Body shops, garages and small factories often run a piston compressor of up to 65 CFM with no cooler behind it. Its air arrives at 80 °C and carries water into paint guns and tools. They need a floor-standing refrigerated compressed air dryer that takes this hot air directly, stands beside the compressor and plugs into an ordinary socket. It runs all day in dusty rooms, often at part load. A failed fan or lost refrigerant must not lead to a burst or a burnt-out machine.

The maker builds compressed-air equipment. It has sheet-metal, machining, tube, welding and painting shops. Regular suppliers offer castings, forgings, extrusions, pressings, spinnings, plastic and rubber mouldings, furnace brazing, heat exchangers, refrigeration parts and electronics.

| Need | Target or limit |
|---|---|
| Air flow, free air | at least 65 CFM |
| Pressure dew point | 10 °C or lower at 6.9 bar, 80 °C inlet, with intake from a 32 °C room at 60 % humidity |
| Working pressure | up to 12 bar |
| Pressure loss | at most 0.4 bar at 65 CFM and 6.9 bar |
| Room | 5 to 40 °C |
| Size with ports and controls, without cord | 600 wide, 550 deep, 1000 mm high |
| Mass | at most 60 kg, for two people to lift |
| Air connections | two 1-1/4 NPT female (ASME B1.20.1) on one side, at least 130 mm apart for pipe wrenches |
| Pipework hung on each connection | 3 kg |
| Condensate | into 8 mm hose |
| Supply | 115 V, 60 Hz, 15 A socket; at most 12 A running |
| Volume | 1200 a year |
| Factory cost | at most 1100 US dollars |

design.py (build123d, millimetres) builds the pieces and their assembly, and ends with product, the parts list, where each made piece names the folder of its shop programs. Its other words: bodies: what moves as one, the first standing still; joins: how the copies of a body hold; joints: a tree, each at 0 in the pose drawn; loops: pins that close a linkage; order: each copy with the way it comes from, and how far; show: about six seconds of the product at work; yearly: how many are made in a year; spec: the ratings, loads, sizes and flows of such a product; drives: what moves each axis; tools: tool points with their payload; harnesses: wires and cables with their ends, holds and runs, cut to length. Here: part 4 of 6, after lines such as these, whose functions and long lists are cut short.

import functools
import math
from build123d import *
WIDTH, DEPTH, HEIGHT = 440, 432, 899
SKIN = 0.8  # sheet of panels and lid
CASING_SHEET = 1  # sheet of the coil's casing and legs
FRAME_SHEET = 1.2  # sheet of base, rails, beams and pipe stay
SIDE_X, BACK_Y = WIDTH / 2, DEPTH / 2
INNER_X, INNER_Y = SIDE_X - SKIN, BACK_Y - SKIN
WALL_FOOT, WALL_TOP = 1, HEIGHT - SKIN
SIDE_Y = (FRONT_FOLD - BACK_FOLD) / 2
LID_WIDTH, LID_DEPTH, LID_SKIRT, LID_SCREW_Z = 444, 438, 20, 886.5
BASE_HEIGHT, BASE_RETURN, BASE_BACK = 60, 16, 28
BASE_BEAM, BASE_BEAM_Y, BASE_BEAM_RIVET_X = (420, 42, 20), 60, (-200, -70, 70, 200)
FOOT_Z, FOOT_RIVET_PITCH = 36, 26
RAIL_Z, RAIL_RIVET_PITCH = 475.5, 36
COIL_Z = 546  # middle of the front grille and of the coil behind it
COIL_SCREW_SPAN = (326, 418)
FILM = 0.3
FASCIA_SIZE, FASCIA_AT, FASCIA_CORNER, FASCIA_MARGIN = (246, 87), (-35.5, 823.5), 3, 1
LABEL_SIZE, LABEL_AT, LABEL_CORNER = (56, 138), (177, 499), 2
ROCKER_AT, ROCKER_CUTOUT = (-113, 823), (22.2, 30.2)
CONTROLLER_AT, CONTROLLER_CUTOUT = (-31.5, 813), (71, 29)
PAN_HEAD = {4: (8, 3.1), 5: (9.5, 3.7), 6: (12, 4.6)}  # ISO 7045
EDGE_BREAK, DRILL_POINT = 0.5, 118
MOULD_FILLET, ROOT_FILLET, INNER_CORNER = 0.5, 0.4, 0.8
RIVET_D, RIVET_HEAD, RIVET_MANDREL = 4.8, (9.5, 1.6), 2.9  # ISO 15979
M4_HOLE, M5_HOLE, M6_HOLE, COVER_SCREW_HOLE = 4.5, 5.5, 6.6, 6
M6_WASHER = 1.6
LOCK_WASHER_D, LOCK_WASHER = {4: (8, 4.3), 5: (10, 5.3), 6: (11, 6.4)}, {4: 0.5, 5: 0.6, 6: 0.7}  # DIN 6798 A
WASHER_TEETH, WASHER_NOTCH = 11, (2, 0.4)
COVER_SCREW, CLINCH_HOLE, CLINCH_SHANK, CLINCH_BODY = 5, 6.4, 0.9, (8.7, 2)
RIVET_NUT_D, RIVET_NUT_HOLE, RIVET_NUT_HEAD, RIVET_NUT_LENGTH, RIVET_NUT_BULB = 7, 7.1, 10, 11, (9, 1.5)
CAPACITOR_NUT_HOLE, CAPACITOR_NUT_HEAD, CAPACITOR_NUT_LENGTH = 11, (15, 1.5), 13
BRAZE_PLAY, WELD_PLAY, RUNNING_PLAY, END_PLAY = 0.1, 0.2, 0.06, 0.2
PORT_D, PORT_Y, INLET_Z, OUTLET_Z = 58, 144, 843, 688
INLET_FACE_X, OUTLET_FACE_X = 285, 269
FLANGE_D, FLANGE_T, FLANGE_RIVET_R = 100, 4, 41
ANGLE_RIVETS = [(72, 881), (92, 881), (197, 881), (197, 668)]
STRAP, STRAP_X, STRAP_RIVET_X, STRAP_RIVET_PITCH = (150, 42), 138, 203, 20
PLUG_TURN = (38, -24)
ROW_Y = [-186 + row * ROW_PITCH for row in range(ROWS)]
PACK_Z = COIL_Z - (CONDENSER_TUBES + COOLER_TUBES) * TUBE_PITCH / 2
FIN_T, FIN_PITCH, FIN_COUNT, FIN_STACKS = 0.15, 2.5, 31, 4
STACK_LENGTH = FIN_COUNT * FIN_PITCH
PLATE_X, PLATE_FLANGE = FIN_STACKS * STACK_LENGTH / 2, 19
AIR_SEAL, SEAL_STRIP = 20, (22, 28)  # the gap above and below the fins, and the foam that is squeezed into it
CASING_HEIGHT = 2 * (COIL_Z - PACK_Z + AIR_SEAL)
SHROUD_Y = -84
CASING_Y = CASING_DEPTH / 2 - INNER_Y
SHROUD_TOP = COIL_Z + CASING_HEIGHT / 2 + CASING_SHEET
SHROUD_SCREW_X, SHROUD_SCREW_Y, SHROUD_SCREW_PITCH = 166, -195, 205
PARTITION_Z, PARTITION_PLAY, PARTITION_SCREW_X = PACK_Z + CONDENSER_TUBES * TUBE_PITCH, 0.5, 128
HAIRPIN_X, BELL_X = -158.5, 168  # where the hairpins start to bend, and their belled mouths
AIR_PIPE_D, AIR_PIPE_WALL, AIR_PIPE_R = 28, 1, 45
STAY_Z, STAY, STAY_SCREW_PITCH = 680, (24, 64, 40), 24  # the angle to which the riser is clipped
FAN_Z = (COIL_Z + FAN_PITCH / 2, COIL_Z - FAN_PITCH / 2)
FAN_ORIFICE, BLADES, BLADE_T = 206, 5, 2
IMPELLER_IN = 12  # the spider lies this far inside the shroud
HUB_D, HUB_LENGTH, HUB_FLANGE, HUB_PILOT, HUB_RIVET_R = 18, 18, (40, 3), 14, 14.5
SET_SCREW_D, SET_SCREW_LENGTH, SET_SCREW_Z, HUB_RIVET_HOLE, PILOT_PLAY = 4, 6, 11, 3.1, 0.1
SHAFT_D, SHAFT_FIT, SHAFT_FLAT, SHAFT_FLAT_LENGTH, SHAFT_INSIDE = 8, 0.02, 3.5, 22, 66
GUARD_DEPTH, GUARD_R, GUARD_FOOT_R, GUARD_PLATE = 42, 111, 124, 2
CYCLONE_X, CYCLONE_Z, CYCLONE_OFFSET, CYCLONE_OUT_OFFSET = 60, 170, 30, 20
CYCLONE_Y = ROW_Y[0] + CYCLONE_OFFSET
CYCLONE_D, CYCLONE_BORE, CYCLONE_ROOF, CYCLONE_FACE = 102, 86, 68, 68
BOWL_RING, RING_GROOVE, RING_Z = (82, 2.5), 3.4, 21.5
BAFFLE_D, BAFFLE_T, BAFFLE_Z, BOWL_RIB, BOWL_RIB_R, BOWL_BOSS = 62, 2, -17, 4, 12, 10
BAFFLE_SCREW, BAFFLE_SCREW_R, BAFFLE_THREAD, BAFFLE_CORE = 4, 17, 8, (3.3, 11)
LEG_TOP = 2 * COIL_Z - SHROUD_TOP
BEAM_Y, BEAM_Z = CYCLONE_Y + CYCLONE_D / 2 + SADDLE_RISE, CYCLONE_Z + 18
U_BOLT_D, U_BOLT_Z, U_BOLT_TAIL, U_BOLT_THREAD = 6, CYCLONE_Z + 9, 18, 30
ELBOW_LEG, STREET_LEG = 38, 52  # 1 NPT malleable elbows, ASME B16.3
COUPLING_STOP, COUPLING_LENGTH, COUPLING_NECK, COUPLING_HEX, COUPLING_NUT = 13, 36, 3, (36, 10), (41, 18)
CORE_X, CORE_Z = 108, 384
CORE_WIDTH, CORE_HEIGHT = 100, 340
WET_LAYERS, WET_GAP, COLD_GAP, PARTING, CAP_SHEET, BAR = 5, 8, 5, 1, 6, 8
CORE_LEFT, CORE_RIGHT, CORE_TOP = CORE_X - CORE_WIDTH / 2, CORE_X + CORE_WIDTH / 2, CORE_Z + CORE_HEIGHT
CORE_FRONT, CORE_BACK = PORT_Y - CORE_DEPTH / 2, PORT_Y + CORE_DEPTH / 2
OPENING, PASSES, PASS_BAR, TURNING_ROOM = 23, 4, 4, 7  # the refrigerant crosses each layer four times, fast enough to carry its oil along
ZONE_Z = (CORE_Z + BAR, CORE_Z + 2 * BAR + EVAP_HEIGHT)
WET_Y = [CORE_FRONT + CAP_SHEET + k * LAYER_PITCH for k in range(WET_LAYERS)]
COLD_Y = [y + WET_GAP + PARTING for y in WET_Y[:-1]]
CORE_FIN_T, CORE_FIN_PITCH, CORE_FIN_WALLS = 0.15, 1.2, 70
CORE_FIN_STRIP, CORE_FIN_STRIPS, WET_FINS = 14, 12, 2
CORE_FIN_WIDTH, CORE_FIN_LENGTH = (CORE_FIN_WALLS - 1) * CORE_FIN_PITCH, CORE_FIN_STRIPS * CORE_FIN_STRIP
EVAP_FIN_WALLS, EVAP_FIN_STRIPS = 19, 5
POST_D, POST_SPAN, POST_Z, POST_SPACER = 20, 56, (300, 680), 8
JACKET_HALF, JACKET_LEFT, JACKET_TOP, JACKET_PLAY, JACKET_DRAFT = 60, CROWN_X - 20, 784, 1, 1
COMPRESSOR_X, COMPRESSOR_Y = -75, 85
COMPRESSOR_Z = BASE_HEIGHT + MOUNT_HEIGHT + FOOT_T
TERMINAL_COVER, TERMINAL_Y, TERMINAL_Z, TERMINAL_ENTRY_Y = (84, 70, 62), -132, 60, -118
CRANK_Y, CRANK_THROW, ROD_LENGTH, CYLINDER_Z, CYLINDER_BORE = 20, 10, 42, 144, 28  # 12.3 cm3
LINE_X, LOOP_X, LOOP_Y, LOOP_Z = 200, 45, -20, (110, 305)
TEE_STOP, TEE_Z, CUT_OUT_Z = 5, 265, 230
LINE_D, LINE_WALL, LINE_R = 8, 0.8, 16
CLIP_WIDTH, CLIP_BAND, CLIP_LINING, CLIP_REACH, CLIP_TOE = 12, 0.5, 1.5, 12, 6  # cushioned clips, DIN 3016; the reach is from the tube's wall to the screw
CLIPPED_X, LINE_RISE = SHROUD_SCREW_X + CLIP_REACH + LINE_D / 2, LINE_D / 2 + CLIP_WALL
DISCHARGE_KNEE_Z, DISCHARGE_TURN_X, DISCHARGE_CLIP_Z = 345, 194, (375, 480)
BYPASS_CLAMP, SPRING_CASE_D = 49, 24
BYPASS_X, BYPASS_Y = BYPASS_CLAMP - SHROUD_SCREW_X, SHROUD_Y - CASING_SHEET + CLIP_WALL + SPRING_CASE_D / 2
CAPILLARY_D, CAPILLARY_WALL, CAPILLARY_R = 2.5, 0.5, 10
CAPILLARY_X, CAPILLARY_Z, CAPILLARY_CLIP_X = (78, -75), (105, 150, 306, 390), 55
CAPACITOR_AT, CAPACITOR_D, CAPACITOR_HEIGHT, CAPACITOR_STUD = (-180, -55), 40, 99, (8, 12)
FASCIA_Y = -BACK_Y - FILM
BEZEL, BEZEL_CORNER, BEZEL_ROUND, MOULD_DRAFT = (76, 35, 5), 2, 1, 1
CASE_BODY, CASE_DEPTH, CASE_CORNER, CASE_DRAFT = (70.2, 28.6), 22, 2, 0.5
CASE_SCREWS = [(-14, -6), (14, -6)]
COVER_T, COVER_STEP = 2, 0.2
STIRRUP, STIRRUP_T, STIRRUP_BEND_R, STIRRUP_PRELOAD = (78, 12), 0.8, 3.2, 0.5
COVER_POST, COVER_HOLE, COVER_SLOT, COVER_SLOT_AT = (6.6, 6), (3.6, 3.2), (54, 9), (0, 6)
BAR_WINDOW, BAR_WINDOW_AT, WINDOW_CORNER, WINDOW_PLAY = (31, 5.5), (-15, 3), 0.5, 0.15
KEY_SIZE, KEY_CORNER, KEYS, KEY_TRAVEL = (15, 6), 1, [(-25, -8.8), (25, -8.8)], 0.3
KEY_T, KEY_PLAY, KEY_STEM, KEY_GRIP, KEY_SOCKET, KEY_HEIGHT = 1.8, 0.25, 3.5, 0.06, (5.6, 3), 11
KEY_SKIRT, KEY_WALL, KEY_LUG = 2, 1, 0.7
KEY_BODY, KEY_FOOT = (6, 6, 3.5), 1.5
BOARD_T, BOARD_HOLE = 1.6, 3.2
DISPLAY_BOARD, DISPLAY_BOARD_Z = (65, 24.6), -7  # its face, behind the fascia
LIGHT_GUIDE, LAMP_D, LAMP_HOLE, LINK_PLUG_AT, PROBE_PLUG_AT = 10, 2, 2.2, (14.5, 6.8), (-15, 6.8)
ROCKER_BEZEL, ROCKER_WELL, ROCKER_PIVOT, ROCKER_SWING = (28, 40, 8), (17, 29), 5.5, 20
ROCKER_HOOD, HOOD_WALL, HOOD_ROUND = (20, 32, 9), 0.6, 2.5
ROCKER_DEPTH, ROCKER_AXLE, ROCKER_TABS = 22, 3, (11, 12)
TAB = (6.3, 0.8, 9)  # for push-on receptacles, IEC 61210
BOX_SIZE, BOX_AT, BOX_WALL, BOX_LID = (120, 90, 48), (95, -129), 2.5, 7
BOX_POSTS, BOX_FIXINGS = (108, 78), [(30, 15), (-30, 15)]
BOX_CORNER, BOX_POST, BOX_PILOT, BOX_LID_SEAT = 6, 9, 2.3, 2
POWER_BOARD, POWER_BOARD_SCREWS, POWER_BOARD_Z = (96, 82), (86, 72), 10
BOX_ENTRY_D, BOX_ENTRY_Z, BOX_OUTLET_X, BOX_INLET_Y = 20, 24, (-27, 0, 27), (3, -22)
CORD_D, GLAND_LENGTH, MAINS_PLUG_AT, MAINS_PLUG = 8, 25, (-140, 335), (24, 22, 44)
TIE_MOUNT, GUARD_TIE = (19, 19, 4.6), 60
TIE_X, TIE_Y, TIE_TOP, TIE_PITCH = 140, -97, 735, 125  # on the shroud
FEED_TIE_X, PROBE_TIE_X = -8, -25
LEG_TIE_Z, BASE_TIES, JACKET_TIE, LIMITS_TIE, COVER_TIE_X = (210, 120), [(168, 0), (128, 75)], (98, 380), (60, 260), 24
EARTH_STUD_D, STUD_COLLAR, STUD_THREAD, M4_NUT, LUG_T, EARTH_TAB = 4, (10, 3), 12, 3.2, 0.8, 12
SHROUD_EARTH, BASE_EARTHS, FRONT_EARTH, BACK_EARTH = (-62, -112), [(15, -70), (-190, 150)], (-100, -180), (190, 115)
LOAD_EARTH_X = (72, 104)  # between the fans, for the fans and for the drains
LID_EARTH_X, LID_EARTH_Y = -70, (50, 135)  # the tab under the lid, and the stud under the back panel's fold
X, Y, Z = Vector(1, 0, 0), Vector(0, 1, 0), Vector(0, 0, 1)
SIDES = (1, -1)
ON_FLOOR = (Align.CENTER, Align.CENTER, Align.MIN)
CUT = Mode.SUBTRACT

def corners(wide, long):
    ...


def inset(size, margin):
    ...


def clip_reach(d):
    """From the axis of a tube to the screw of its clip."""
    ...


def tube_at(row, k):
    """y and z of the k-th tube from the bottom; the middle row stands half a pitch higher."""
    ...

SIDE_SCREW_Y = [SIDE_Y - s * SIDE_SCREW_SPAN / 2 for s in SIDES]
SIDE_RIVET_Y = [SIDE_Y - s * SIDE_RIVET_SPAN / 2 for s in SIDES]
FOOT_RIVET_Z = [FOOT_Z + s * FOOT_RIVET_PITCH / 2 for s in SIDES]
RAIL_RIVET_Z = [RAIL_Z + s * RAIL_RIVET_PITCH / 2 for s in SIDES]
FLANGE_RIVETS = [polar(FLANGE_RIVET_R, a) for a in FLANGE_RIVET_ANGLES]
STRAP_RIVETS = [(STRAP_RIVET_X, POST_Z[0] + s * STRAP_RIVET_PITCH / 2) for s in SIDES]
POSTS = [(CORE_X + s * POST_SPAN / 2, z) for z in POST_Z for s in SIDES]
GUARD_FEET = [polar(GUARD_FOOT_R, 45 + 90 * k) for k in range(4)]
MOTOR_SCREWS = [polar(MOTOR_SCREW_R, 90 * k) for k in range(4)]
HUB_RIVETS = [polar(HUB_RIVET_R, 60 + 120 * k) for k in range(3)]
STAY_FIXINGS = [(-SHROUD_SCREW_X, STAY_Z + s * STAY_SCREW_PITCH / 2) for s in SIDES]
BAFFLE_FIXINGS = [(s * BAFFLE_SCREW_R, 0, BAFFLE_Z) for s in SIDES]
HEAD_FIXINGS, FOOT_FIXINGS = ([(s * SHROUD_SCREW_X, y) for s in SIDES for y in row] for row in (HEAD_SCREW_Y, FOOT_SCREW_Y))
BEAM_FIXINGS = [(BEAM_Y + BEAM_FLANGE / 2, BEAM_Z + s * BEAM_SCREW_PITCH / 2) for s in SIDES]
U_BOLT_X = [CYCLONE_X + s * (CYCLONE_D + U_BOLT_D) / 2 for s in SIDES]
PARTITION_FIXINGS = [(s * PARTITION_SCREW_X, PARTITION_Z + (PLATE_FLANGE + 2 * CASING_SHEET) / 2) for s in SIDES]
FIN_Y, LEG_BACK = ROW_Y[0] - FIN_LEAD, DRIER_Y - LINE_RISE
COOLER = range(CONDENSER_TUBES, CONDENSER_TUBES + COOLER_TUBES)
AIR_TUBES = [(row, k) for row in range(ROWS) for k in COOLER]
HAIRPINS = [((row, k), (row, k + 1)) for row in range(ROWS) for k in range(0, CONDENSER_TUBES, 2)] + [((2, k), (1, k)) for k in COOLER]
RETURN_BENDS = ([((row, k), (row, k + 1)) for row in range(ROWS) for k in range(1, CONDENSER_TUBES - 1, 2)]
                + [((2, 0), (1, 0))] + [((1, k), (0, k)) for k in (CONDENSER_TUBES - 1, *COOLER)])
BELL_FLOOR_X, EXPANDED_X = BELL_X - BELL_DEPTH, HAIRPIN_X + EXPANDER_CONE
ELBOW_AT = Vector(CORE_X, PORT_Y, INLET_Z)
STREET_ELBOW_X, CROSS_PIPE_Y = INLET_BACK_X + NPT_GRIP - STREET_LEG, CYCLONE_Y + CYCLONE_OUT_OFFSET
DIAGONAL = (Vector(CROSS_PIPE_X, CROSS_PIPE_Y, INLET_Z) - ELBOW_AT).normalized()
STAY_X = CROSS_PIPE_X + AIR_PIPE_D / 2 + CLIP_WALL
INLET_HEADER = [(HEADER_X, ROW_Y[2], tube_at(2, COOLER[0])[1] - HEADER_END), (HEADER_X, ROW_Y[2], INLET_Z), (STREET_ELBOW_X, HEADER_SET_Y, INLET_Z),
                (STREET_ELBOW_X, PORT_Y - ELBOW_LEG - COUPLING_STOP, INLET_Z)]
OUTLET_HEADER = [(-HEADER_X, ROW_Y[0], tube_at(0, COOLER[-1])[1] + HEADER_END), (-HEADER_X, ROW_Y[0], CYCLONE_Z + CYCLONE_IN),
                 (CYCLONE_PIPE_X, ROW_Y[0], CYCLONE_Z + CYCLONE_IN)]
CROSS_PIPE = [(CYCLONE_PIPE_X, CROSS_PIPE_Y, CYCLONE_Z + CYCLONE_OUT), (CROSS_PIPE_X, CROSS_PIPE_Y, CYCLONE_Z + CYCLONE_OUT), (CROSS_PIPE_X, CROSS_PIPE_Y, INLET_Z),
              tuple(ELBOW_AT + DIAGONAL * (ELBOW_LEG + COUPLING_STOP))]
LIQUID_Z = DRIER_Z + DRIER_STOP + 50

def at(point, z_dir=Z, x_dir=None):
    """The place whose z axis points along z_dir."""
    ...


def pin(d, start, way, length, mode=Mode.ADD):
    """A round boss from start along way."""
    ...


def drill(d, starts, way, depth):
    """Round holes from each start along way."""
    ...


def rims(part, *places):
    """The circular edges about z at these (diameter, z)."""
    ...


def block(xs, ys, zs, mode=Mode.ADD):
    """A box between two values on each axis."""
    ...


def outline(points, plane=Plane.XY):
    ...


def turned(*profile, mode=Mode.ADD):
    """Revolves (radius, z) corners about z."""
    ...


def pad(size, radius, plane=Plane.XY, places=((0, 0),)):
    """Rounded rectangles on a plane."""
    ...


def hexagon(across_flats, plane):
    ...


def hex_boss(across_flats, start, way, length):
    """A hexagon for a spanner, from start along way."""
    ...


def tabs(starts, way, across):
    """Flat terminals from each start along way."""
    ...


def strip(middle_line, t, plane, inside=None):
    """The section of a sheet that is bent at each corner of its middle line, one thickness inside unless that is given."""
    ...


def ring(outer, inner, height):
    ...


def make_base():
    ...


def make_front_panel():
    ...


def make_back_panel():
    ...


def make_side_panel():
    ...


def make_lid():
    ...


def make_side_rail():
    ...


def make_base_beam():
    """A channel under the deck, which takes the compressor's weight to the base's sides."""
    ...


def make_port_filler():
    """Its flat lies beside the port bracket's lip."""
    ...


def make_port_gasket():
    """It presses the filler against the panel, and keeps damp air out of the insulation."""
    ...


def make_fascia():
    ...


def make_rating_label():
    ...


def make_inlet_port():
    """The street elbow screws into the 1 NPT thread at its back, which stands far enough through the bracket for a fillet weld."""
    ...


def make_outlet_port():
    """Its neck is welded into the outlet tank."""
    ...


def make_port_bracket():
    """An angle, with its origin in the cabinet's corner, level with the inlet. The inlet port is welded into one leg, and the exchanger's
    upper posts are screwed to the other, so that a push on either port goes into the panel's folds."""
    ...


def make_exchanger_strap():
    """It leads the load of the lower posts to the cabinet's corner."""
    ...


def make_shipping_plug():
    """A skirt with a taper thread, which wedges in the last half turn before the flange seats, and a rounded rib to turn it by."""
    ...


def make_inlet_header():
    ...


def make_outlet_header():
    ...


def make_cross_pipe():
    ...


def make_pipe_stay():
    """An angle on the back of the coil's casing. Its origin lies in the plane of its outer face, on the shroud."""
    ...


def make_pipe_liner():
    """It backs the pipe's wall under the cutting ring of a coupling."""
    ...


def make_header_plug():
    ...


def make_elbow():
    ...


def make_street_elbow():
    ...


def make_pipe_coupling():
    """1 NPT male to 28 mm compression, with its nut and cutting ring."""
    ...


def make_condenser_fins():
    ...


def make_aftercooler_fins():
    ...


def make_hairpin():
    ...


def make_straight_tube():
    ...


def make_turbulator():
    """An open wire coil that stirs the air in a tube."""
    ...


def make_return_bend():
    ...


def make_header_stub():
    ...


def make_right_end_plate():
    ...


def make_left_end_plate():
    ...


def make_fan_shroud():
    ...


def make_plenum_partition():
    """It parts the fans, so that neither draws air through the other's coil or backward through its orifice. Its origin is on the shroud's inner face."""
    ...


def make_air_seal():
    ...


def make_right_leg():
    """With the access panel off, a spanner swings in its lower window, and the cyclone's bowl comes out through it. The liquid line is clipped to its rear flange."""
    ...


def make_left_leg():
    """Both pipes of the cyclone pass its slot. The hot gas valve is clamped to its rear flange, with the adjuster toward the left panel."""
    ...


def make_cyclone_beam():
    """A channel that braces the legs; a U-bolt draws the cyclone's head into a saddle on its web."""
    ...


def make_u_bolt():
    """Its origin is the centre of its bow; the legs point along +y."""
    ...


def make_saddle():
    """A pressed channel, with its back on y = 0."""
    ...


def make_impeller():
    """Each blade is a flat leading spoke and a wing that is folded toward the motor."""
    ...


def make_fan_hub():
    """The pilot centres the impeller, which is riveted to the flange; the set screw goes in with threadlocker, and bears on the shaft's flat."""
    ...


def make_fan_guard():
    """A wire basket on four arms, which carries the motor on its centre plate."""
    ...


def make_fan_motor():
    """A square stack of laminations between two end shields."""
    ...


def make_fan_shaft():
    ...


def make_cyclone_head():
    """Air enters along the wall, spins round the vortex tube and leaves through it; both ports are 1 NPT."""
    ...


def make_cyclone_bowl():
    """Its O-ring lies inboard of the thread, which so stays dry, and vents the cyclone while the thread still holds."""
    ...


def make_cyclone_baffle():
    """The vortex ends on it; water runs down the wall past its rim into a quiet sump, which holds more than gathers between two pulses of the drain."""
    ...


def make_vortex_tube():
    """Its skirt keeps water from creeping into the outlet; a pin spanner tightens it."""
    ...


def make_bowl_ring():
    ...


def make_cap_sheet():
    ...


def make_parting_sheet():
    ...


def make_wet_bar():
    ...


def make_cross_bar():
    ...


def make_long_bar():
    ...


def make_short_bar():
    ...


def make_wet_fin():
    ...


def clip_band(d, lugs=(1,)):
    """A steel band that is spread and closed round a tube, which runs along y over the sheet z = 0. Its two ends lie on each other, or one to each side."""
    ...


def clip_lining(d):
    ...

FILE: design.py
def make_controller_cover():
    """Its two posts press the board onto the case's bosses; the plugs go in through its slot."""
    reach = CASE_DEPTH + DISPLAY_BOARD_Z - BOARD_T
    with BuildPart() as part:
        extrude(pad(inset(CASE_BODY, COVER_STEP), CASE_CORNER - COVER_STEP, -Plane.XY), COVER_T, taper=MOULD_DRAFT)
        with Locations(*CASE_SCREWS):
            Cone(COVER_POST[0] / 2, COVER_POST[1] / 2, reach, align=ON_FLOOR)
        fillet([edge for edge in part.edges().filter_by(GeomType.CIRCLE) if abs(2 * edge.radius - COVER_POST[0]) < 0.001], MOULD_FILLET)
        with Locations(*[(x, y, -COVER_T) for x, y in CASE_SCREWS]):
            Cone(COVER_HOLE[0] / 2, COVER_HOLE[1] / 2, reach + COVER_T, align=ON_FLOOR, mode=CUT)
        extrude(pad(COVER_SLOT, CASE_CORNER, Plane.XY, [COVER_SLOT_AT]), -COVER_T, mode=CUT)
    return part.part


def make_controller_stirrup():
    """A leaf spring: its legs are longer than their room, press on the panel and draw the bezel onto the fascia."""
    t, side = STIRRUP_T, (STIRRUP[0] - STIRRUP_T) / 2
    legs = CASE_DEPTH + COVER_T + t - FILM - SKIN + STIRRUP_PRELOAD
    with BuildPart() as part:
        extrude(strip([(-side, legs), (-side, t / 2), (side, t / 2), (side, legs)], t, Plane.XZ, STIRRUP_BEND_R), STIRRUP[1] / 2, both=True)
        drill(BOARD_HOLE, [(x, 0, 0) for x, _ in CASE_SCREWS], Z, t)
    return part.part


def make_display_window():
    """A matt film over the ten light pipes of the dew point bar, each of which lights a spot of its own."""
    with BuildPart() as part:
        extrude(pad(inset(BAR_WINDOW, WINDOW_PLAY), WINDOW_CORNER), FILM)
    return part.part


def make_light_pipe():
    with BuildPart() as part:
        pin(LAMP_D, (0, 0, 0), Z, LIGHT_GUIDE)
    return part.part


def make_display_board():
    with BuildPart() as part:
        extrude(pad(DISPLAY_BOARD, 1), BOARD_T)
        drill(BOARD_HOLE, [(x, y, 0) for x, y in CASE_SCREWS], Z, BOARD_T)
    return part.part


def make_key_switch():
    with BuildPart() as part:
        Box(*KEY_BODY, align=ON_FLOOR)
        drill(KEY_STEM + END_PLAY / 2, [Z * (KEY_FOOT - KEY_TRAVEL)], Z, KEY_BODY[2])
    return part.part


def make_key_plunger():
    with BuildPart() as part:
        pin(KEY_STEM, Z * KEY_FOOT, Z, KEY_HEIGHT - KEY_FOOT)
    return part.part


def make_key_cap():
    """Its origin is the floor of the socket that grips the switch's plunger; lugs at both ends keep it behind the case's face."""
    foot = Plane.XY.offset(-KEY_SKIRT)
    with BuildPart() as part:
        extrude(pad(KEY_SIZE, KEY_CORNER, foot), KEY_SKIRT + KEY_T, taper=MOULD_DRAFT)
        extrude(pad((KEY_SIZE[0] + 2 * KEY_LUG, KEY_SIZE[1] - 2 * KEY_CORNER), MOULD_FILLET, foot), KEY_LUG)
        extrude(pad(inset(KEY_SIZE, KEY_WALL), INNER_CORNER, foot), KEY_SKIRT, taper=MOULD_DRAFT, mode=CUT)
        fillet(part.edges().filter_by_position(Axis.Z, -0.01, 0.01), MOULD_FILLET)
        pin(KEY_SOCKET[0], (0, 0, 0), -Z, KEY_SOCKET[1])
        drill(KEY_STEM - KEY_GRIP, [(0, 0, 0)], -Z, KEY_SOCKET[1])
    return part.part

def make_power_switch():
    """Double-pole lit rocker switch for a 22 x 30 cut-out, with a raised frame for its splash hood."""
    wide, high = inset(ROCKER_CUTOUT, END_PLAY / 2)
    corner, draft, well_z, (barb_high, barb_long, barb_wide), panel = 3, 5, 0.5, (0.7, 8, 10), FILM + SKIN
    with BuildPart() as part:
        extrude(pad(ROCKER_BEZEL, corner), ROCKER_BEZEL[2], taper=draft)
        fillet(part.edges().group_by(Axis.Z)[-1], corner / 2)
        block((-wide / 2, wide / 2), (-high / 2, high / 2), (0, -ROCKER_DEPTH))
        for s in SIDES:
            barb = [(s * high / 2, -panel), (s * (high / 2 + barb_high), -panel), (s * high / 2, -panel - barb_long)]
            extrude(outline(barb, Plane.YZ), barb_wide / 2, both=True)
        tabs([(x, y, -ROCKER_DEPTH) for x, y in corners(*ROCKER_TABS)], -Z, X)
        extrude(pad(ROCKER_WELL, corner / 2, Plane.XY.offset(well_z)), ROCKER_BEZEL[2] - well_z, mode=CUT)
        drill(ROCKER_AXLE + END_PLAY / 2, [(-ROCKER_HOOD[0] / 2, 0, ROCKER_PIVOT)], X, ROCKER_HOOD[0])
    return part.part


def hood_form(wall):
    with BuildPart() as part:
        extrude(pad(inset(ROCKER_HOOD, wall), HOOD_ROUND + EDGE_BREAK - wall), ROCKER_HOOD[2] - wall)
        fillet(part.edges().group_by(Axis.Z)[-1], HOOD_ROUND - wall)
    return part.part


def make_switch_hood():
    """A clear, soft skin; the finger works the rocker through it."""
    with BuildPart() as part:
        add(hood_form(0))
        add(hood_form(HOOD_WALL), mode=CUT)
    return part.part


def make_power_rocker():
    """Its origin lies on its axle."""
    half, wide, low, horn, hollow, corner = 12.5, 16.4, -3, 8, 6.5, 1
    with BuildPart() as part:
        with BuildSketch(Plane.YZ) as side:
            with BuildLine():
                Polyline((-half, horn), (-half, low), (half, low), (half, horn))
                ThreePointArc((half, horn), (0, hollow), (-half, horn))
            make_face()
            fillet(side.vertices(), corner)
        extrude(amount=wide / 2, both=True)
        Cylinder(ROCKER_AXLE / 2, ROCKER_HOOD[0] - 2 * END_PLAY, rotation=(0, 90, 0))
    return part.part


BOX_ENTRIES = [(Vector(x, BOX_SIZE[1] / 2, BOX_ENTRY_Z), Y) for x in BOX_OUTLET_X] + [(Vector(-BOX_SIZE[0] / 2, y, BOX_ENTRY_Z), -X) for y in BOX_INLET_Y]


def box_half(high):
    """A tray that is open to +z, with a post in each corner."""
    with BuildPart() as part:
        extrude(pad(BOX_SIZE, BOX_CORNER), high)
        extrude(pad(inset(BOX_SIZE, BOX_WALL), BOX_CORNER - BOX_WALL, Plane.XY.offset(BOX_WALL)), high, mode=CUT)
        extrude(pad((BOX_POST, BOX_POST), BOX_CORNER / 2, Plane.XY, corners(*BOX_POSTS)), high)
    return part.part


def make_junction_box():
    high, lid_pilot, boss_d, boss_pilot = BOX_SIZE[2], 12, 7, 8.6
    bosses = [(x, y, POWER_BOARD_Z) for x, y in corners(*POWER_BOARD_SCREWS)]
    with BuildPart() as part:
        add(box_half(high))
        drill(BOX_PILOT, [(x, y, high) for x, y in corners(*BOX_POSTS)], -Z, lid_pilot)
        for boss in bosses:
            pin(boss_d, boss, -Z, POWER_BOARD_Z)
        drill(BOX_PILOT, bosses, -Z, boss_pilot)
        drill(M4_HOLE, [(x, y, 0) for x, y in BOX_FIXINGS], Z, BOX_WALL)
        for mouth, way in BOX_ENTRIES:
            drill(BOX_ENTRY_D, [mouth], -way, BOX_WALL)
    return part.part


def make_junction_lid():
    with BuildPart() as part:
        add(at(Z * BOX_LID, -Z) * box_half(BOX_LID))
        fillet(part.edges().group_by(Axis.Z)[-1], BOX_CORNER / 3)
        with Locations(*[(x, y, BOX_LID) for x, y in corners(*BOX_POSTS)]):
            CounterBoreHole(BOARD_HOLE / 2, BOARD_HOLE, BOX_LID - BOX_LID_SEAT)
    return part.part


def make_box_grommet():
    r, lip = BOX_ENTRY_D / 2, 2
    with BuildPart() as part:
        turned((r - lip, lip), (r + lip, lip), (r + lip, 0), (r, 0), (r, -BOX_WALL), (r + lip, -BOX_WALL), (r + lip, -BOX_WALL - lip), (r - lip, -BOX_WALL - lip))
    return part.part


def make_power_board():
    with BuildPart() as part:
        extrude(pad(POWER_BOARD, 2), BOARD_T)
        drill(BOARD_HOLE, [(x, y, 0) for x, y in corners(*POWER_BOARD_SCREWS)], Z, BOARD_T)
    return part.part


def make_cord_gland():
    (thread_d, thread_length), (flats, collar), neck, cap, cap_z = (16, 8), (19, 3.5), 7.6, 10.6, (5.5, 19)
    with BuildPart() as part:
        pin(thread_d, (0, 0, 0), -Z, thread_length)
        hex_boss(flats, (0, 0, 0), Z, collar)
        turned((0, 0), (neck, 0), (neck, cap_z[0]), (cap, cap_z[0]), (cap, cap_z[1]), (neck, GLAND_LENGTH), (0, GLAND_LENGTH))
        drill(CORD_D, [-Z * thread_length], Z, thread_length + GLAND_LENGTH)
    return part.part


def make_mains_plug():
    """NEMA 5-15P, moulded onto the cord, which enters at z = 0."""
    (wide, high, long), corner, sleeve = MAINS_PLUG, 5, (5.5, 8, 18)
    blade, blade_pitch, (earth_d, earth), earth_offset = (1.5, 6.3, 16), 12.7, (4.75, 20), 11.9
    with BuildPart() as part:
        Cone(*sleeve, align=ON_FLOOR)
        extrude(pad((wide, high), corner, Plane.XY.offset(sleeve[2])), long - sleeve[2])
        with Locations(*[(s * blade_pitch / 2, -earth_offset / 2, long) for s in SIDES]):
            Box(*blade, align=ON_FLOOR)
        pin(earth_d, (0, earth_offset / 2, long), Z, earth)
    return part.part


def make_tie_mount():
    """The tie passes under its bridge along x."""
    plate, corner, bridge, (slot_wide, slot_high) = 1.8, 2, 8, (4, 1.5)
    with BuildPart() as part:
        extrude(pad(TIE_MOUNT, corner), plate)
        extrude(pad((bridge, bridge), corner / 2), TIE_MOUNT[2])
        with Locations(Z * plate):
            Box(bridge, slot_wide, slot_high, align=ON_FLOOR, mode=CUT)
    return part.part


# ---------------------------------------------------------------- fasteners
def pan_screw(d, length, head_d, head_h, point):
    """Cross-recessed pan head; point is the length and end radius of its tip."""
    with BuildPart() as part:
        turned((0, -length), (point[1], -length), (d / 2, point[0] - length), (d / 2, 0), (head_d / 2, 0), (head_d / 2, head_h), (0, head_h))
        fillet(part.edges().filter_by(GeomType.CIRCLE).sort_by(Axis.Z)[-1], 0.6 * head_h)
        with BuildSketch(Plane.XY.offset(head_h)):
            Rectangle(0.9 * d, 0.2 * d)
            Rectangle(0.2 * d, 0.9 * d)
        extrude(amount=-0.6 * head_h, mode=CUT)
    return part.part


def machine_screw(d, length):
    return pan_screw(d, length, *PAN_HEAD[d], (0.12 * d, 0.38 * d))


def hexagon_screw(d, length, across_flats, head):
    with BuildPart() as part:
        pin(d, (0, 0, 0), -Z, length)
        chamfer(part.edges().sort_by(Axis.Z)[0], 0.12 * d)
        extrude(hexagon(across_flats, Plane.XY), head)
    return part.part


def tapping_screw(d, length):
    return pan_screw(d, length, 1.9 * d, 0.83 * d, (0.8 * d, 0.1 * d))


def rivet(d, grip):
    r, high = 0.875 * d, 0.6 * d
    with BuildPart() as part:
        with BuildSketch(Plane.XZ):
            with BuildLine():
                TangentArc((0, high), (r, 0), tangent=(1, 0))
                Polyline((r, 0), (d / 2, 0), (d / 2, -grip), (r, -grip))
                TangentArc((0, -grip - high), (r, -grip), tangent=(1, 0))
                Line((0, -grip - high), (0, high))
            make_face()
        revolve(axis=Axis.Z)
    return part.part


def blind_rivet(grip):
    """As set: a dome head, and behind the sheets a bulb round the mandrel's end."""
    r, head, high = RIVET_D / 2, RIVET_HEAD[0] / 2, RIVET_HEAD[1]
    with BuildPart() as part:
        with BuildSketch(Plane.XZ):
            with BuildLine():
                TangentArc((0, high), (head, 0.3), tangent=(1, 0))
                Polyline((head, 0.3), (head, 0), (r, 0), (r, -grip), (r + 1, -grip), (r + 1, -grip - 1.5), (r - 0.4, -grip - 4), (0, -grip - 4), (0, high))
            make_face()
        revolve(axis=Axis.Z)
        drill(RIVET_MANDREL, [Z * high], -Z, high + grip)
    return part.part


def nut(d, across_flats, height, collar=0):
    with BuildPart() as part:
        extrude(hexagon(across_flats, Plane.XY), height)
        if collar:
            pin(0.9 * across_flats, (0, 0, height), Z, collar)
        drill(d, [(0, 0, 0)], Z, height + collar)
    return part.part


def stud(d, length):
    with BuildPart() as part:
        Cylinder(d / 2, length, align=ON_FLOOR)
        chamfer(part.edges().sort_by(Axis.Z)[-1], 0.12 * d)
    return part.part


def make_weld_stud():
    """Its collar is masked from the paint, and carries the lug."""
    collar_d, collar = STUD_COLLAR
    with BuildPart() as part:
        add(stud(EARTH_STUD_D, collar + STUD_THREAD))
        pin(collar_d, (0, 0, 0), Z, collar)
    return part.part


def make_earth_tab():
    """Its foot is spot welded, and the tab is masked from the paint."""
    wide, t, long = TAB
    with BuildPart() as part:
        extrude(strip([(long, t / 2), (0, t / 2), (0, EARTH_TAB)], t, Plane.YZ), wide / 2, both=True)
    return part.part


def serrated_washer(d):
    """Its teeth lock the screw; on a cover they cut through the paint, and so earth it."""
    outer, bore = LOCK_WASHER_D[d]
    with BuildPart() as part:
        with BuildSketch():
            Circle(outer / 2)
            Circle(bore / 2, mode=CUT)
            with PolarLocations(outer / 2, WASHER_TEETH):
                Rectangle(*WASHER_NOTCH, mode=CUT)
        extrude(amount=LOCK_WASHER[d])
    return part.part


def make_clinch_nut():
    with BuildPart() as part:
        add(ring(CLINCH_BODY[0], COVER_SCREW, CLINCH_BODY[1]))
        add(Pos(Z=-CLINCH_SHANK) * ring(CLINCH_HOLE, COVER_SCREW, CLINCH_SHANK))
    return part.part


def rivet_nut(d, hole, head, length):
    with BuildPart() as part:
        add(ring(head[0], d, head[1]))
        add(Pos(Z=-length) * ring(hole, d, length))
    return part.part


def make_capacitor_nut():
    """The bulb behind the sheet is left out"""
    return rivet_nut(CAPACITOR_STUD[0], CAPACITOR_NUT_HOLE, CAPACITOR_NUT_HEAD, CAPACITOR_NUT_LENGTH)


def make_rivet_nut():
    """As set: its knurled shank has swelled into the bare hole, with a bulb behind the sheet. Its head spaces the lid's skirt off the side panel."""
    bulb_d, bulb = RIVET_NUT_BULB
    with BuildPart() as part:
        add(rivet_nut(COVER_SCREW, RIVET_NUT_D, (RIVET_NUT_HEAD, LID_WIDTH / 2 - SKIN - SIDE_X), RIVET_NUT_LENGTH))
        add(Pos(Z=-SKIN) * ring(RIVET_NUT_HOLE, COVER_SCREW, SKIN))
        add(Pos(Z=-SKIN - bulb) * ring(bulb_d, COVER_SCREW, bulb))
    return part.part


def make_set_screw():
    with BuildPart() as part:
        pin(SET_SCREW_D, (0, 0, 0), -Z, SET_SCREW_LENGTH)
        chamfer(rims(part, (SET_SCREW_D, -SET_SCREW_LENGTH)), EDGE_BREAK)
        extrude(hexagon(SET_SCREW_D / 2, Plane.XY), -SET_SCREW_D / 2, mode=CUT)
    return part.part


# ---------------------------------------------------------------- places
def across(pair, x, way):
    """The place of a U between two tubes of the coil."""
    a, b = (Vector(x, *tube_at(*tube)) for tube in pair)
    return at((a + b) / 2, way, b - a)


def on_fan(z, x=0, y=0, out=0, way=Z):
    """A place on the fan at height z; out is measured from the shroud toward the motor."""
    return at((0, SHROUD_Y, z), Y) * at((x, y, out), way)


def on_stud(name, out):
    """A place on an earth stud, so far from its contact face."""
    return EARTH_POINTS[name] * Pos(Z=out)


def on_controller(x, y, out, way=Z):
    return at((CONTROLLER_AT[0], FASCIA_Y, CONTROLLER_AT[1]), -Y) * at((x, y, out), way)


COMPRESSOR_AT = Vector(COMPRESSOR_X, COMPRESSOR_Y, COMPRESSOR_Z)
CRANK_AT = COMPRESSOR_AT + (0, CRANK_Y, 0)
CRANK_PIN_AT = CRANK_AT + (0, -CRANK_THROW, CYLINDER_Z)
WRIST_PIN_AT = CRANK_PIN_AT - Y * ROD_LENGTH
BYPASS_AT = Vector(BYPASS_X, BYPASS_Y, TEE_Z)
CUT_OUT_AT = Vector(LOOP_X + TEE_STOP, LOOP_Y, CUT_OUT_Z)
CYCLONE_AT = Vector(CYCLONE_X, CYCLONE_Y, CYCLONE_Z)
EARTH_TAB_AT = Vector(LID_EARTH_X, LID_EARTH_Y[0], WALL_TOP)
COUPLINGS = [at((STREET_ELBOW_X, PORT_Y - ELBOW_LEG, INLET_Z), -Y, Z), at(ELBOW_AT + DIAGONAL * ELBOW_LEG, DIAGONAL, Z),
             at(Vector(OUTLET_HEADER[-1]) + X * COUPLING_STOP, -X), at(Vector(CROSS_PIPE[0]) + X * COUPLING_STOP, -X)]
SWITCH_AT = Vector(ROCKER_AT[0], FASCIA_Y, ROCKER_AT[1])
BOX_ORIGIN = Vector(*BOX_AT, SHROUD_TOP)
PORT_FACES = [Vector(INLET_FACE_X, PORT_Y, INLET_Z), Vector(OUTLET_FACE_X, PORT_Y, OUTLET_Z)]
FIN_X, WET_FIN_Z = CORE_X + CORE_FIN_WIDTH / 2, CORE_Z + (CORE_HEIGHT - WET_FINS * CORE_FIN_LENGTH) / 2
PASS_Z = [ZONE_Z[0] + k * (OPENING + PASS_BAR) for k in range(PASSES)]
EVAP_FIN_MARGIN = (OPENING - (EVAP_FIN_WALLS - 1) * CORE_FIN_PITCH) / 2
STACK_X = [k * STACK_LENGTH - PLATE_X for k in range(FIN_STACKS)]
CAPACITOR_Z = BASE_HEIGHT + CAPACITOR_NUT_HEAD[1]
HUB_OUT = BLADE_T - IMPELLER_IN
MAINS_PLUG_BACK = Vector(*MAINS_PLUG_AT, MAINS_PLUG[1] / 2)
# The contact face of each earth stud, with z along the stud.
EARTH_POINTS = {"Earth stud-1": Pos(*SHROUD_EARTH, SHROUD_TOP), **{f"Earth stud-{n}": Pos(x, y, BASE_HEIGHT) for n, (x, y) in enumerate(BASE_EARTHS, 2)},
                **{f"Earth stud-{n}": at((x, SHROUD_Y, COIL_Z), Y) for n, x in enumerate(LOAD_EARTH_X, 4)},
                "Weld stud-1": at((*FRONT_EARTH, WALL_TOP - SKIN - STUD_COLLAR[1]), -Z), "Weld stud-2": at((STUD_COLLAR[1] - INNER_X, *BACK_EARTH), X),
                "Weld stud-3": at((LID_EARTH_X, LID_EARTH_Y[1], WALL_TOP - SKIN - STUD_COLLAR[1]), -Z)}
BESIDE_JACKET = Y.rotate(Axis.Z, JACKET_DRAFT)
# Each tie mount: its run, the copy that it sticks to, the place and normal of that face, and the way of the wires.
TIE_MOUNTS = [
    ("cord", "Fan shroud-1", (ROCKER_AT[0], TIE_Y, SHROUD_TOP), Z, -Y),
    ("feed", "Fan shroud-1", (FEED_TIE_X, BOX_AT[1] + BOX_INLET_Y[0], SHROUD_TOP), Z, X),
    ("probes", "Fan shroud-1", (PROBE_TIE_X, TIE_Y, SHROUD_TOP), Z, Y),
    *[(run, "Fan shroud-1", (s * TIE_X, SHROUD_Y, TIE_TOP - k * TIE_PITCH), Y, -Z) for run, s, count in (("drains", 1, 4), ("probes", -1, 3)) for k in range(count)],
    ("probes", "Front insulation-1", Vector(JACKET_LEFT, PORT_Y, JACKET_TIE[1]) + BESIDE_JACKET * (JACKET_TIE[0] - PORT_Y), Z.cross(BESIDE_JACKET), BESIDE_JACKET),
    *[("drains", "Right leg-1", (SHROUD_SCREW_X, LEG_BACK, z), Y, -Z) for z in LEG_TIE_Z],
    *[("drains", "Base-1", (x, y, BASE_HEIGHT), Z, Y) for x, y in BASE_TIES],
    ("base earth", "Compressor-1", COMPRESSOR_AT + (COVER_TIE_X, TERMINAL_Y, TERMINAL_Z), -Y, -Z),
    ("limits", "Front insulation-1", (LIMITS_TIE[0], PORT_Y - JACKET_HALF, LIMITS_TIE[1]), -Y, X),
]
# The clips of the pipes, with z out of the sheet and x toward the screw.
LINE_CLIPS = [at((CLIPPED_X, SHROUD_Y, z), Y, -X) for z in DISCHARGE_CLIP_Z] + [at((SHROUD_SCREW_X, LEG_BACK, LIQUID_Z), Y, -Z)]
CAPILLARY_CLIPS = [at((s * CAPILLARY_CLIP_X, SHROUD_Y, CAPILLARY_Z[2]), Y, Z) for s in SIDES]
VALVE_CLAMP, RISER_CLIP = at((-SHROUD_SCREW_X, SHROUD_Y - CASING_SHEET, TEE_Z), Y, Z), at((STAY_X, CROSS_PIPE_Y, STAY_Z), -X, Y)
CLIP_SEATS = [clip * Pos(clip_reach(d), 0, 2 * CLIP_BAND) for d, clips in ((LINE_D, LINE_CLIPS), (CAPILLARY_D, CAPILLARY_CLIPS), (AIR_PIPE_D, [RISER_CLIP])) for clip in clips]
CLAMP_SEATS = [VALVE_CLAMP * Pos(s * clip_reach(SPRING_CASE_D), 0, CLIP_BAND) for s in SIDES]
PANEL_SCREWS = [(Vector(s * SIDE_X, y, z), X * s) for s in SIDES for z in (FOOT_Z, RAIL_Z) for y in SIDE_SCREW_Y]
LID_SCREWS = [(Vector(s * LID_WIDTH / 2, y, LID_SCREW_Z), X * s) for s in SIDES for y in SIDE_SCREW_Y]
# The faces on which lock washers lie, with z toward the screw's head or the nut.
PANEL_SEATS, LID_SEATS = ([at(seat, way) for seat, way in screws] for screws in (PANEL_SCREWS, LID_SCREWS))
COIL_SEATS = [at((x, -BACK_Y, COIL_Z + z), -Y) for x, z in corners(*COIL_SCREW_SPAN)]
LEG_SEATS = [at((x, y, LEG_TOP - CASING_SHEET), -Z) for x, y in HEAD_FIXINGS] + [Pos(x, y, BASE_HEIGHT + CASING_SHEET) for x, y in FOOT_FIXINGS]
MOTOR_SEATS = [on_fan(z, x, y, GUARD_DEPTH - GUARD_PLATE, -Z) for z in FAN_Z for x, y in MOTOR_SCREWS]
GUARD_SEATS = [on_fan(z, x, y, GUARD_PLATE) for z in FAN_Z for x, y in GUARD_FEET]
POST_SEATS = [at((x, BACK_Y, z), Y) for x, z in POSTS]
UPPER_LUG = LUG_T + LOCK_WASHER[EARTH_STUD_D] + M4_NUT
EARTH_SEATS = [on_stud(name, LUG_T) for name in EARTH_POINTS] + [on_stud(f"Earth stud-{n}", UPPER_LUG + lugs * LUG_T) for n, lugs in ((1, 2), (2, 1))]


def on_washers(d, seats):
    return [seat * Pos(Z=LOCK_WASHER[d]) for seat in seats]


def copies(piece, places):
    return [place * piece for place in places]


if __name__ == "__main__":
    clinch_nut, m5_screw, m6_nut = make_clinch_nut(), machine_screw(5, 8), nut(6, 10, 5.2, 1.8)
    sheet_screw, small_screw, frame_rivet = tapping_screw(4.2, 9.5), tapping_screw(2.9, 9.5), blind_rivet(SKIN + FRAME_SHEET)
    m4_washer, m5_washer = serrated_washer(4), serrated_washer(5)
    assembly = Compound(children=[
        Location() * make_base(),  # Base-1
        at((0, BASE_BEAM_Y, BASE_HEIGHT - FRAME_SHEET), -Z) * make_base_beam(),  # Base beam-1
        *copies(blind_rivet(2 * FRAME_SHEET), [Pos(x, BASE_BEAM_Y, BASE_HEIGHT) for x in BASE_BEAM_RIVET_X]),  # Beam rivet
        Pos(0, -BACK_Y, 0) * make_front_panel(),  # Front panel-1
        Pos(0, BACK_Y, 0) * make_back_panel(),  # Back panel-1
        *copies(make_side_panel(), [at((s * INNER_X, SIDE_Y, 0), Z, X * s) for s in SIDES]),  # Side panel
        Pos(0, 0, HEIGHT) * make_lid(),  # Lid-1
        *copies(make_side_rail(), [at((s * INNER_X, SIDE_Y, RAIL_Z), X * -s) for s in SIDES]),  # Side rail
        *copies(frame_rivet, [at((s * SIDE_X, y, z), X * s) for y in SIDE_RIVET_Y for s in SIDES for z in FOOT_RIVET_Z]),  # Base rivet
        *copies(frame_rivet, [at((s * SIDE_X, y, z), X * s) for s in SIDES for y in SIDE_RIVET_Y for z in RAIL_RIVET_Z]),  # Rail rivet
        *copies(clinch_nut, [at(seat - way * (SKIN + FRAME_SHEET), -way) for seat, way in PANEL_SCREWS]),  # Frame nut
        *copies(m5_screw, on_washers(5, PANEL_SEATS)),  # Panel screw
        *copies(m5_washer, PANEL_SEATS),  # Panel washer
        *copies(make_rivet_nut(), [at((s * SIDE_X, y, LID_SCREW_Z), X * s) for s in SIDES for y in SIDE_SCREW_Y]),  # Rivet nut
        *copies(machine_screw(5, 12), on_washers(5, LID_SEATS)),  # Lid screw
        *copies(m5_washer, LID_SEATS),  # Lid washer
        at((FASCIA_AT[0], -BACK_Y, FASCIA_AT[1]), -Y) * make_fascia(),  # Fascia-1
        at((SIDE_X, *LABEL_AT), X) * make_rating_label(),  # Rating label-1

        at(PORT_FACES[0], X) * make_inlet_port(),  # Inlet port-1
        Pos(INNER_X, INNER_Y, INLET_Z) * make_port_bracket(),  # Port bracket-1
        at((STRAP_X, INNER_Y, POST_Z[0]), -Y) * make_exchanger_strap(),  # Exchanger strap-1
        *copies(blind_rivet(SKIN + FLANGE_T), [at((SIDE_X, PORT_Y + y, INLET_Z + z), X) for y, z in FLANGE_RIVETS]
                + [at((x, BACK_Y, z), Y) for x, z in ANGLE_RIVETS + STRAP_RIVETS]),  # Flange rivet
        at(PORT_FACES[1], X) * make_outlet_port(),  # Outlet port-1
        at((INNER_X - SKIN, PORT_Y, OUTLET_Z), X) * make_port_filler(),  # Port filler-1
        at((INNER_X - SKIN, PORT_Y, OUTLET_Z), -X) * make_port_gasket(),  # Port gasket-1
        *copies(make_shipping_plug(), [at(face, X) * Rot(Z=turn) for face, turn in zip(PORT_FACES, PLUG_TURN)]),  # Shipping plug
        at((STREET_ELBOW_X, PORT_Y, INLET_Z), X, -Y) * make_street_elbow(),  # Street elbow-1
        at(ELBOW_AT, -Z, DIAGONAL) * make_elbow(),  # Elbow-1
        *copies(make_pipe_coupling(), COUPLINGS),  # Pipe coupling
        *copies(make_pipe_liner(), [place * Pos(Z=COUPLING_STOP) for place in COUPLINGS]),  # Pipe liner
        Pos(CROSS_PIPE[0]) * make_cross_pipe(),  # Cross pipe-1
        Pos(STAY_X, SHROUD_Y, STAY_Z) * make_pipe_stay(),  # Pipe stay-1
        *copies(sheet_screw, [at((x, SHROUD_Y + FRAME_SHEET, z), Y) for x, z in STAY_FIXINGS]),  # Stay screw
        RISER_CLIP * clip_band(AIR_PIPE_D),  # Pipe clip-1
        RISER_CLIP * clip_lining(AIR_PIPE_D),  # Pipe clip lining-1

        *copies(make_condenser_fins(), [at((x, FIN_Y, PACK_Z), X) for x in STACK_X]),  # Condenser fins
        *copies(make_aftercooler_fins(), [at((x, FIN_Y, PARTITION_Z), X) for x in STACK_X]),  # Aftercooler fins
        Pos(PLATE_X, CASING_Y, COIL_Z) * make_right_end_plate(),  # Right end plate-1
        Pos(-PLATE_X, CASING_Y, COIL_Z) * make_left_end_plate(),  # Left end plate-1
        *copies(make_hairpin(), [across(pair, BELL_X, X) for pair in HAIRPINS]),  # Hairpin
        *copies(make_straight_tube(), [at((BELL_X, *tube_at(0, k)), X) for k in COOLER]),  # Straight tube
        *copies(make_turbulator(), [at((-PLATE_X, *tube_at(*tube)), X) for tube in AIR_TUBES]),  # Turbulator
        *copies(make_return_bend(), [across(pair, BELL_FLOOR_X, -X) for pair in RETURN_BENDS]),  # Return bend
        *copies(make_header_stub(), [at((BELL_FLOOR_X, *tube_at(2, k)), X) for k in COOLER]),  # Header stub
        Pos(INLET_HEADER[0]) * make_inlet_header(),  # Inlet header-1
        Pos(OUTLET_HEADER[0]) * make_outlet_header(),  # Outlet header-1
        *copies(make_header_plug(), [at(INLET_HEADER[0]), at(OUTLET_HEADER[0], -Z)]),  # Header plug
        Pos(0, SHROUD_Y, COIL_Z) * make_fan_shroud(),  # Fan shroud-1
        Pos(0, SHROUD_Y - CASING_SHEET, PARTITION_Z) * make_plenum_partition(),  # Plenum partition-1
        *copies(sheet_screw, [at((x, SHROUD_Y, z), Y) for x, z in PARTITION_FIXINGS]),  # Partition screw

        *copies(make_air_seal(), [Pos(-PLATE_X, FIN_Y, COIL_Z + CASING_HEIGHT / 2 - SEAL_STRIP[1]),
                                  Pos(-PLATE_X, ROW_Y[1] - SEAL_STRIP[0] / 2, COIL_Z - CASING_HEIGHT / 2)]),  # Air seal
        *copies(sheet_screw, [at((s * SHROUD_SCREW_X, SHROUD_Y, COIL_Z + k * SHROUD_SCREW_PITCH), Y) for s in SIDES for k in (-1, 0, 1)]
                + [Pos(s * SHROUD_SCREW_X, SHROUD_SCREW_Y, SHROUD_TOP) for s in SIDES]),  # Shroud screw
        *copies(clinch_nut, [at((x, CASING_SHEET - INNER_Y, COIL_Z + z), Y) for x, z in corners(*COIL_SCREW_SPAN)]),  # Coil nut
        *copies(m5_screw, on_washers(5, COIL_SEATS)),  # Coil screw
        *copies(m5_washer, COIL_SEATS),  # Coil washer

        Pos(PLATE_X, CASING_Y, BASE_HEIGHT) * make_right_leg(),  # Right leg-1
        Pos(-PLATE_X, CASING_Y, BASE_HEIGHT) * make_left_leg(),  # Left leg-1
        *copies(clinch_nut, [Pos(x, y, LEG_TOP + 2 * CASING_SHEET) for x, y in HEAD_FIXINGS] + [at((x, y, BASE_HEIGHT - FRAME_SHEET), -Z) for x, y in FOOT_FIXINGS]),  # Leg nut
        *copies(hexagon_screw(5, 10, 8, 3.5), on_washers(5, LEG_SEATS)),  # Leg screw
        *copies(m5_washer, LEG_SEATS),  # Leg washer
        Pos(0, BEAM_Y, BASE_HEIGHT) * make_cyclone_beam(),  # Cyclone beam-1
        *copies(sheet_screw, [at((s * (PLATE_X + CASING_SHEET), y, z), X * s) for s in SIDES for y, z in BEAM_FIXINGS]),  # Beam screw
        Pos(CYCLONE_X, CYCLONE_Y, U_BOLT_Z) * make_u_bolt(),  # U bolt-1
        Pos(CYCLONE_X, BEAM_Y, U_BOLT_Z) * make_saddle(),  # Saddle-1
        *copies(ring(12, 6.4, M6_WASHER), [at((x, BEAM_Y + FRAME_SHEET, U_BOLT_Z), Y) for x in U_BOLT_X]),  # U bolt washer
        *copies(m6_nut, [at((x, BEAM_Y + FRAME_SHEET + M6_WASHER, U_BOLT_Z), Y) for x in U_BOLT_X]),  # U bolt nut

        *copies(make_fan_guard(), [on_fan(z) for z in FAN_Z]),  # Fan guard
        *copies(make_fan_motor(), [on_fan(z, out=GUARD_DEPTH) for z in FAN_Z]),  # Fan motor
        *copies(make_fan_shaft(), [on_fan(z, out=GUARD_DEPTH) for z in FAN_Z]),  # Fan shaft
        *copies(make_impeller(), [on_fan(z, out=-IMPELLER_IN) for z in FAN_Z]),  # Impeller
        *copies(make_fan_hub(), [on_fan(z, out=HUB_OUT) for z in FAN_Z]),  # Fan hub
        *copies(rivet(3, BLADE_T + HUB_FLANGE[1]), [on_fan(z, x, y, -IMPELLER_IN, -Z) for z in FAN_Z for x, y in HUB_RIVETS]),  # Hub rivet
        *copies(make_set_screw(), [on_fan(z, SHAFT_FLAT + SET_SCREW_LENGTH, 0, HUB_OUT + SET_SCREW_Z, X) for z in FAN_Z]),  # Set screw
        *copies(machine_screw(4, 10), on_washers(4, MOTOR_SEATS)),  # Motor screw
        *copies(m4_washer, MOTOR_SEATS),  # Motor washer
        *copies(clinch_nut, [on_fan(z, x, y, -CASING_SHEET, -Z) for z in FAN_Z for x, y in GUARD_FEET]),  # Guard nut
        *copies(m5_screw, on_washers(5, GUARD_SEATS)),  # Guard screw
        *copies(m5_washer, GUARD_SEATS),  # Guard washer

        Pos(CYCLONE_AT) * make_cyclone_head(),  # Cyclone head-1
        Pos(CYCLONE_AT) * make_cyclone_bowl(),  # Cyclone bowl-1
        Pos(CYCLONE_X, CYCLONE_Y, CYCLONE_Z + CYCLONE_ROOF) * make_vortex_tube(),  # Vortex tube-1
        Pos(CYCLONE_X, CYCLONE_Y, CYCLONE_Z + RING_Z) * make_bowl_ring(),  # Bowl ring-1
        Pos(CYCLONE_AT + Z * BAFFLE_Z) * make_cyclone_baffle(),  # Cyclone baffle-1
        *copies(machine_screw(BAFFLE_SCREW, 8), [Pos(CYCLONE_AT + seat + Z * BAFFLE_T) for seat in BAFFLE_FIXINGS]),  # Baffle screw

        *copies(make_cap_sheet(), [Pos(CORE_LEFT, y, CORE_Z) for y in (CORE_FRONT, CORE_BACK - CAP_SHEET)]),  # Cap sheet
        *copies(make_parting_sheet(), [Pos(CORE_LEFT, y + dy, CORE_Z) for y in COLD_Y for dy in (-PARTING, COLD_GAP)]),  # Parting sheet
        *copies(make_wet_bar(), [Pos(x, y, CORE_Z) for y in WET_Y for x in (CORE_LEFT, CORE_RIGHT - BAR)]),  # Wet bar
        *copies(make_wet_fin(), [at((FIN_X, y, WET_FIN_Z + k * CORE_FIN_LENGTH), Y, -X) for y in WET_Y for k in range(WET_FINS)]),  # Wet fin
        *copies(make_cross_bar(), [Pos(CORE_LEFT, y, z - BAR) for y in COLD_Y for z in (*ZONE_Z, CORE_TOP)]),  # Cross bar
        *copies(make_long_bar(), [Pos(CORE_LEFT, y, ZONE_Z[1]) for y in COLD_Y]),  # Long bar
        *copies(make_short_bar(), [Pos(CORE_RIGHT - BAR, y, ZONE_Z[1] + OPENING) for y in COLD_Y]),  # Short bar
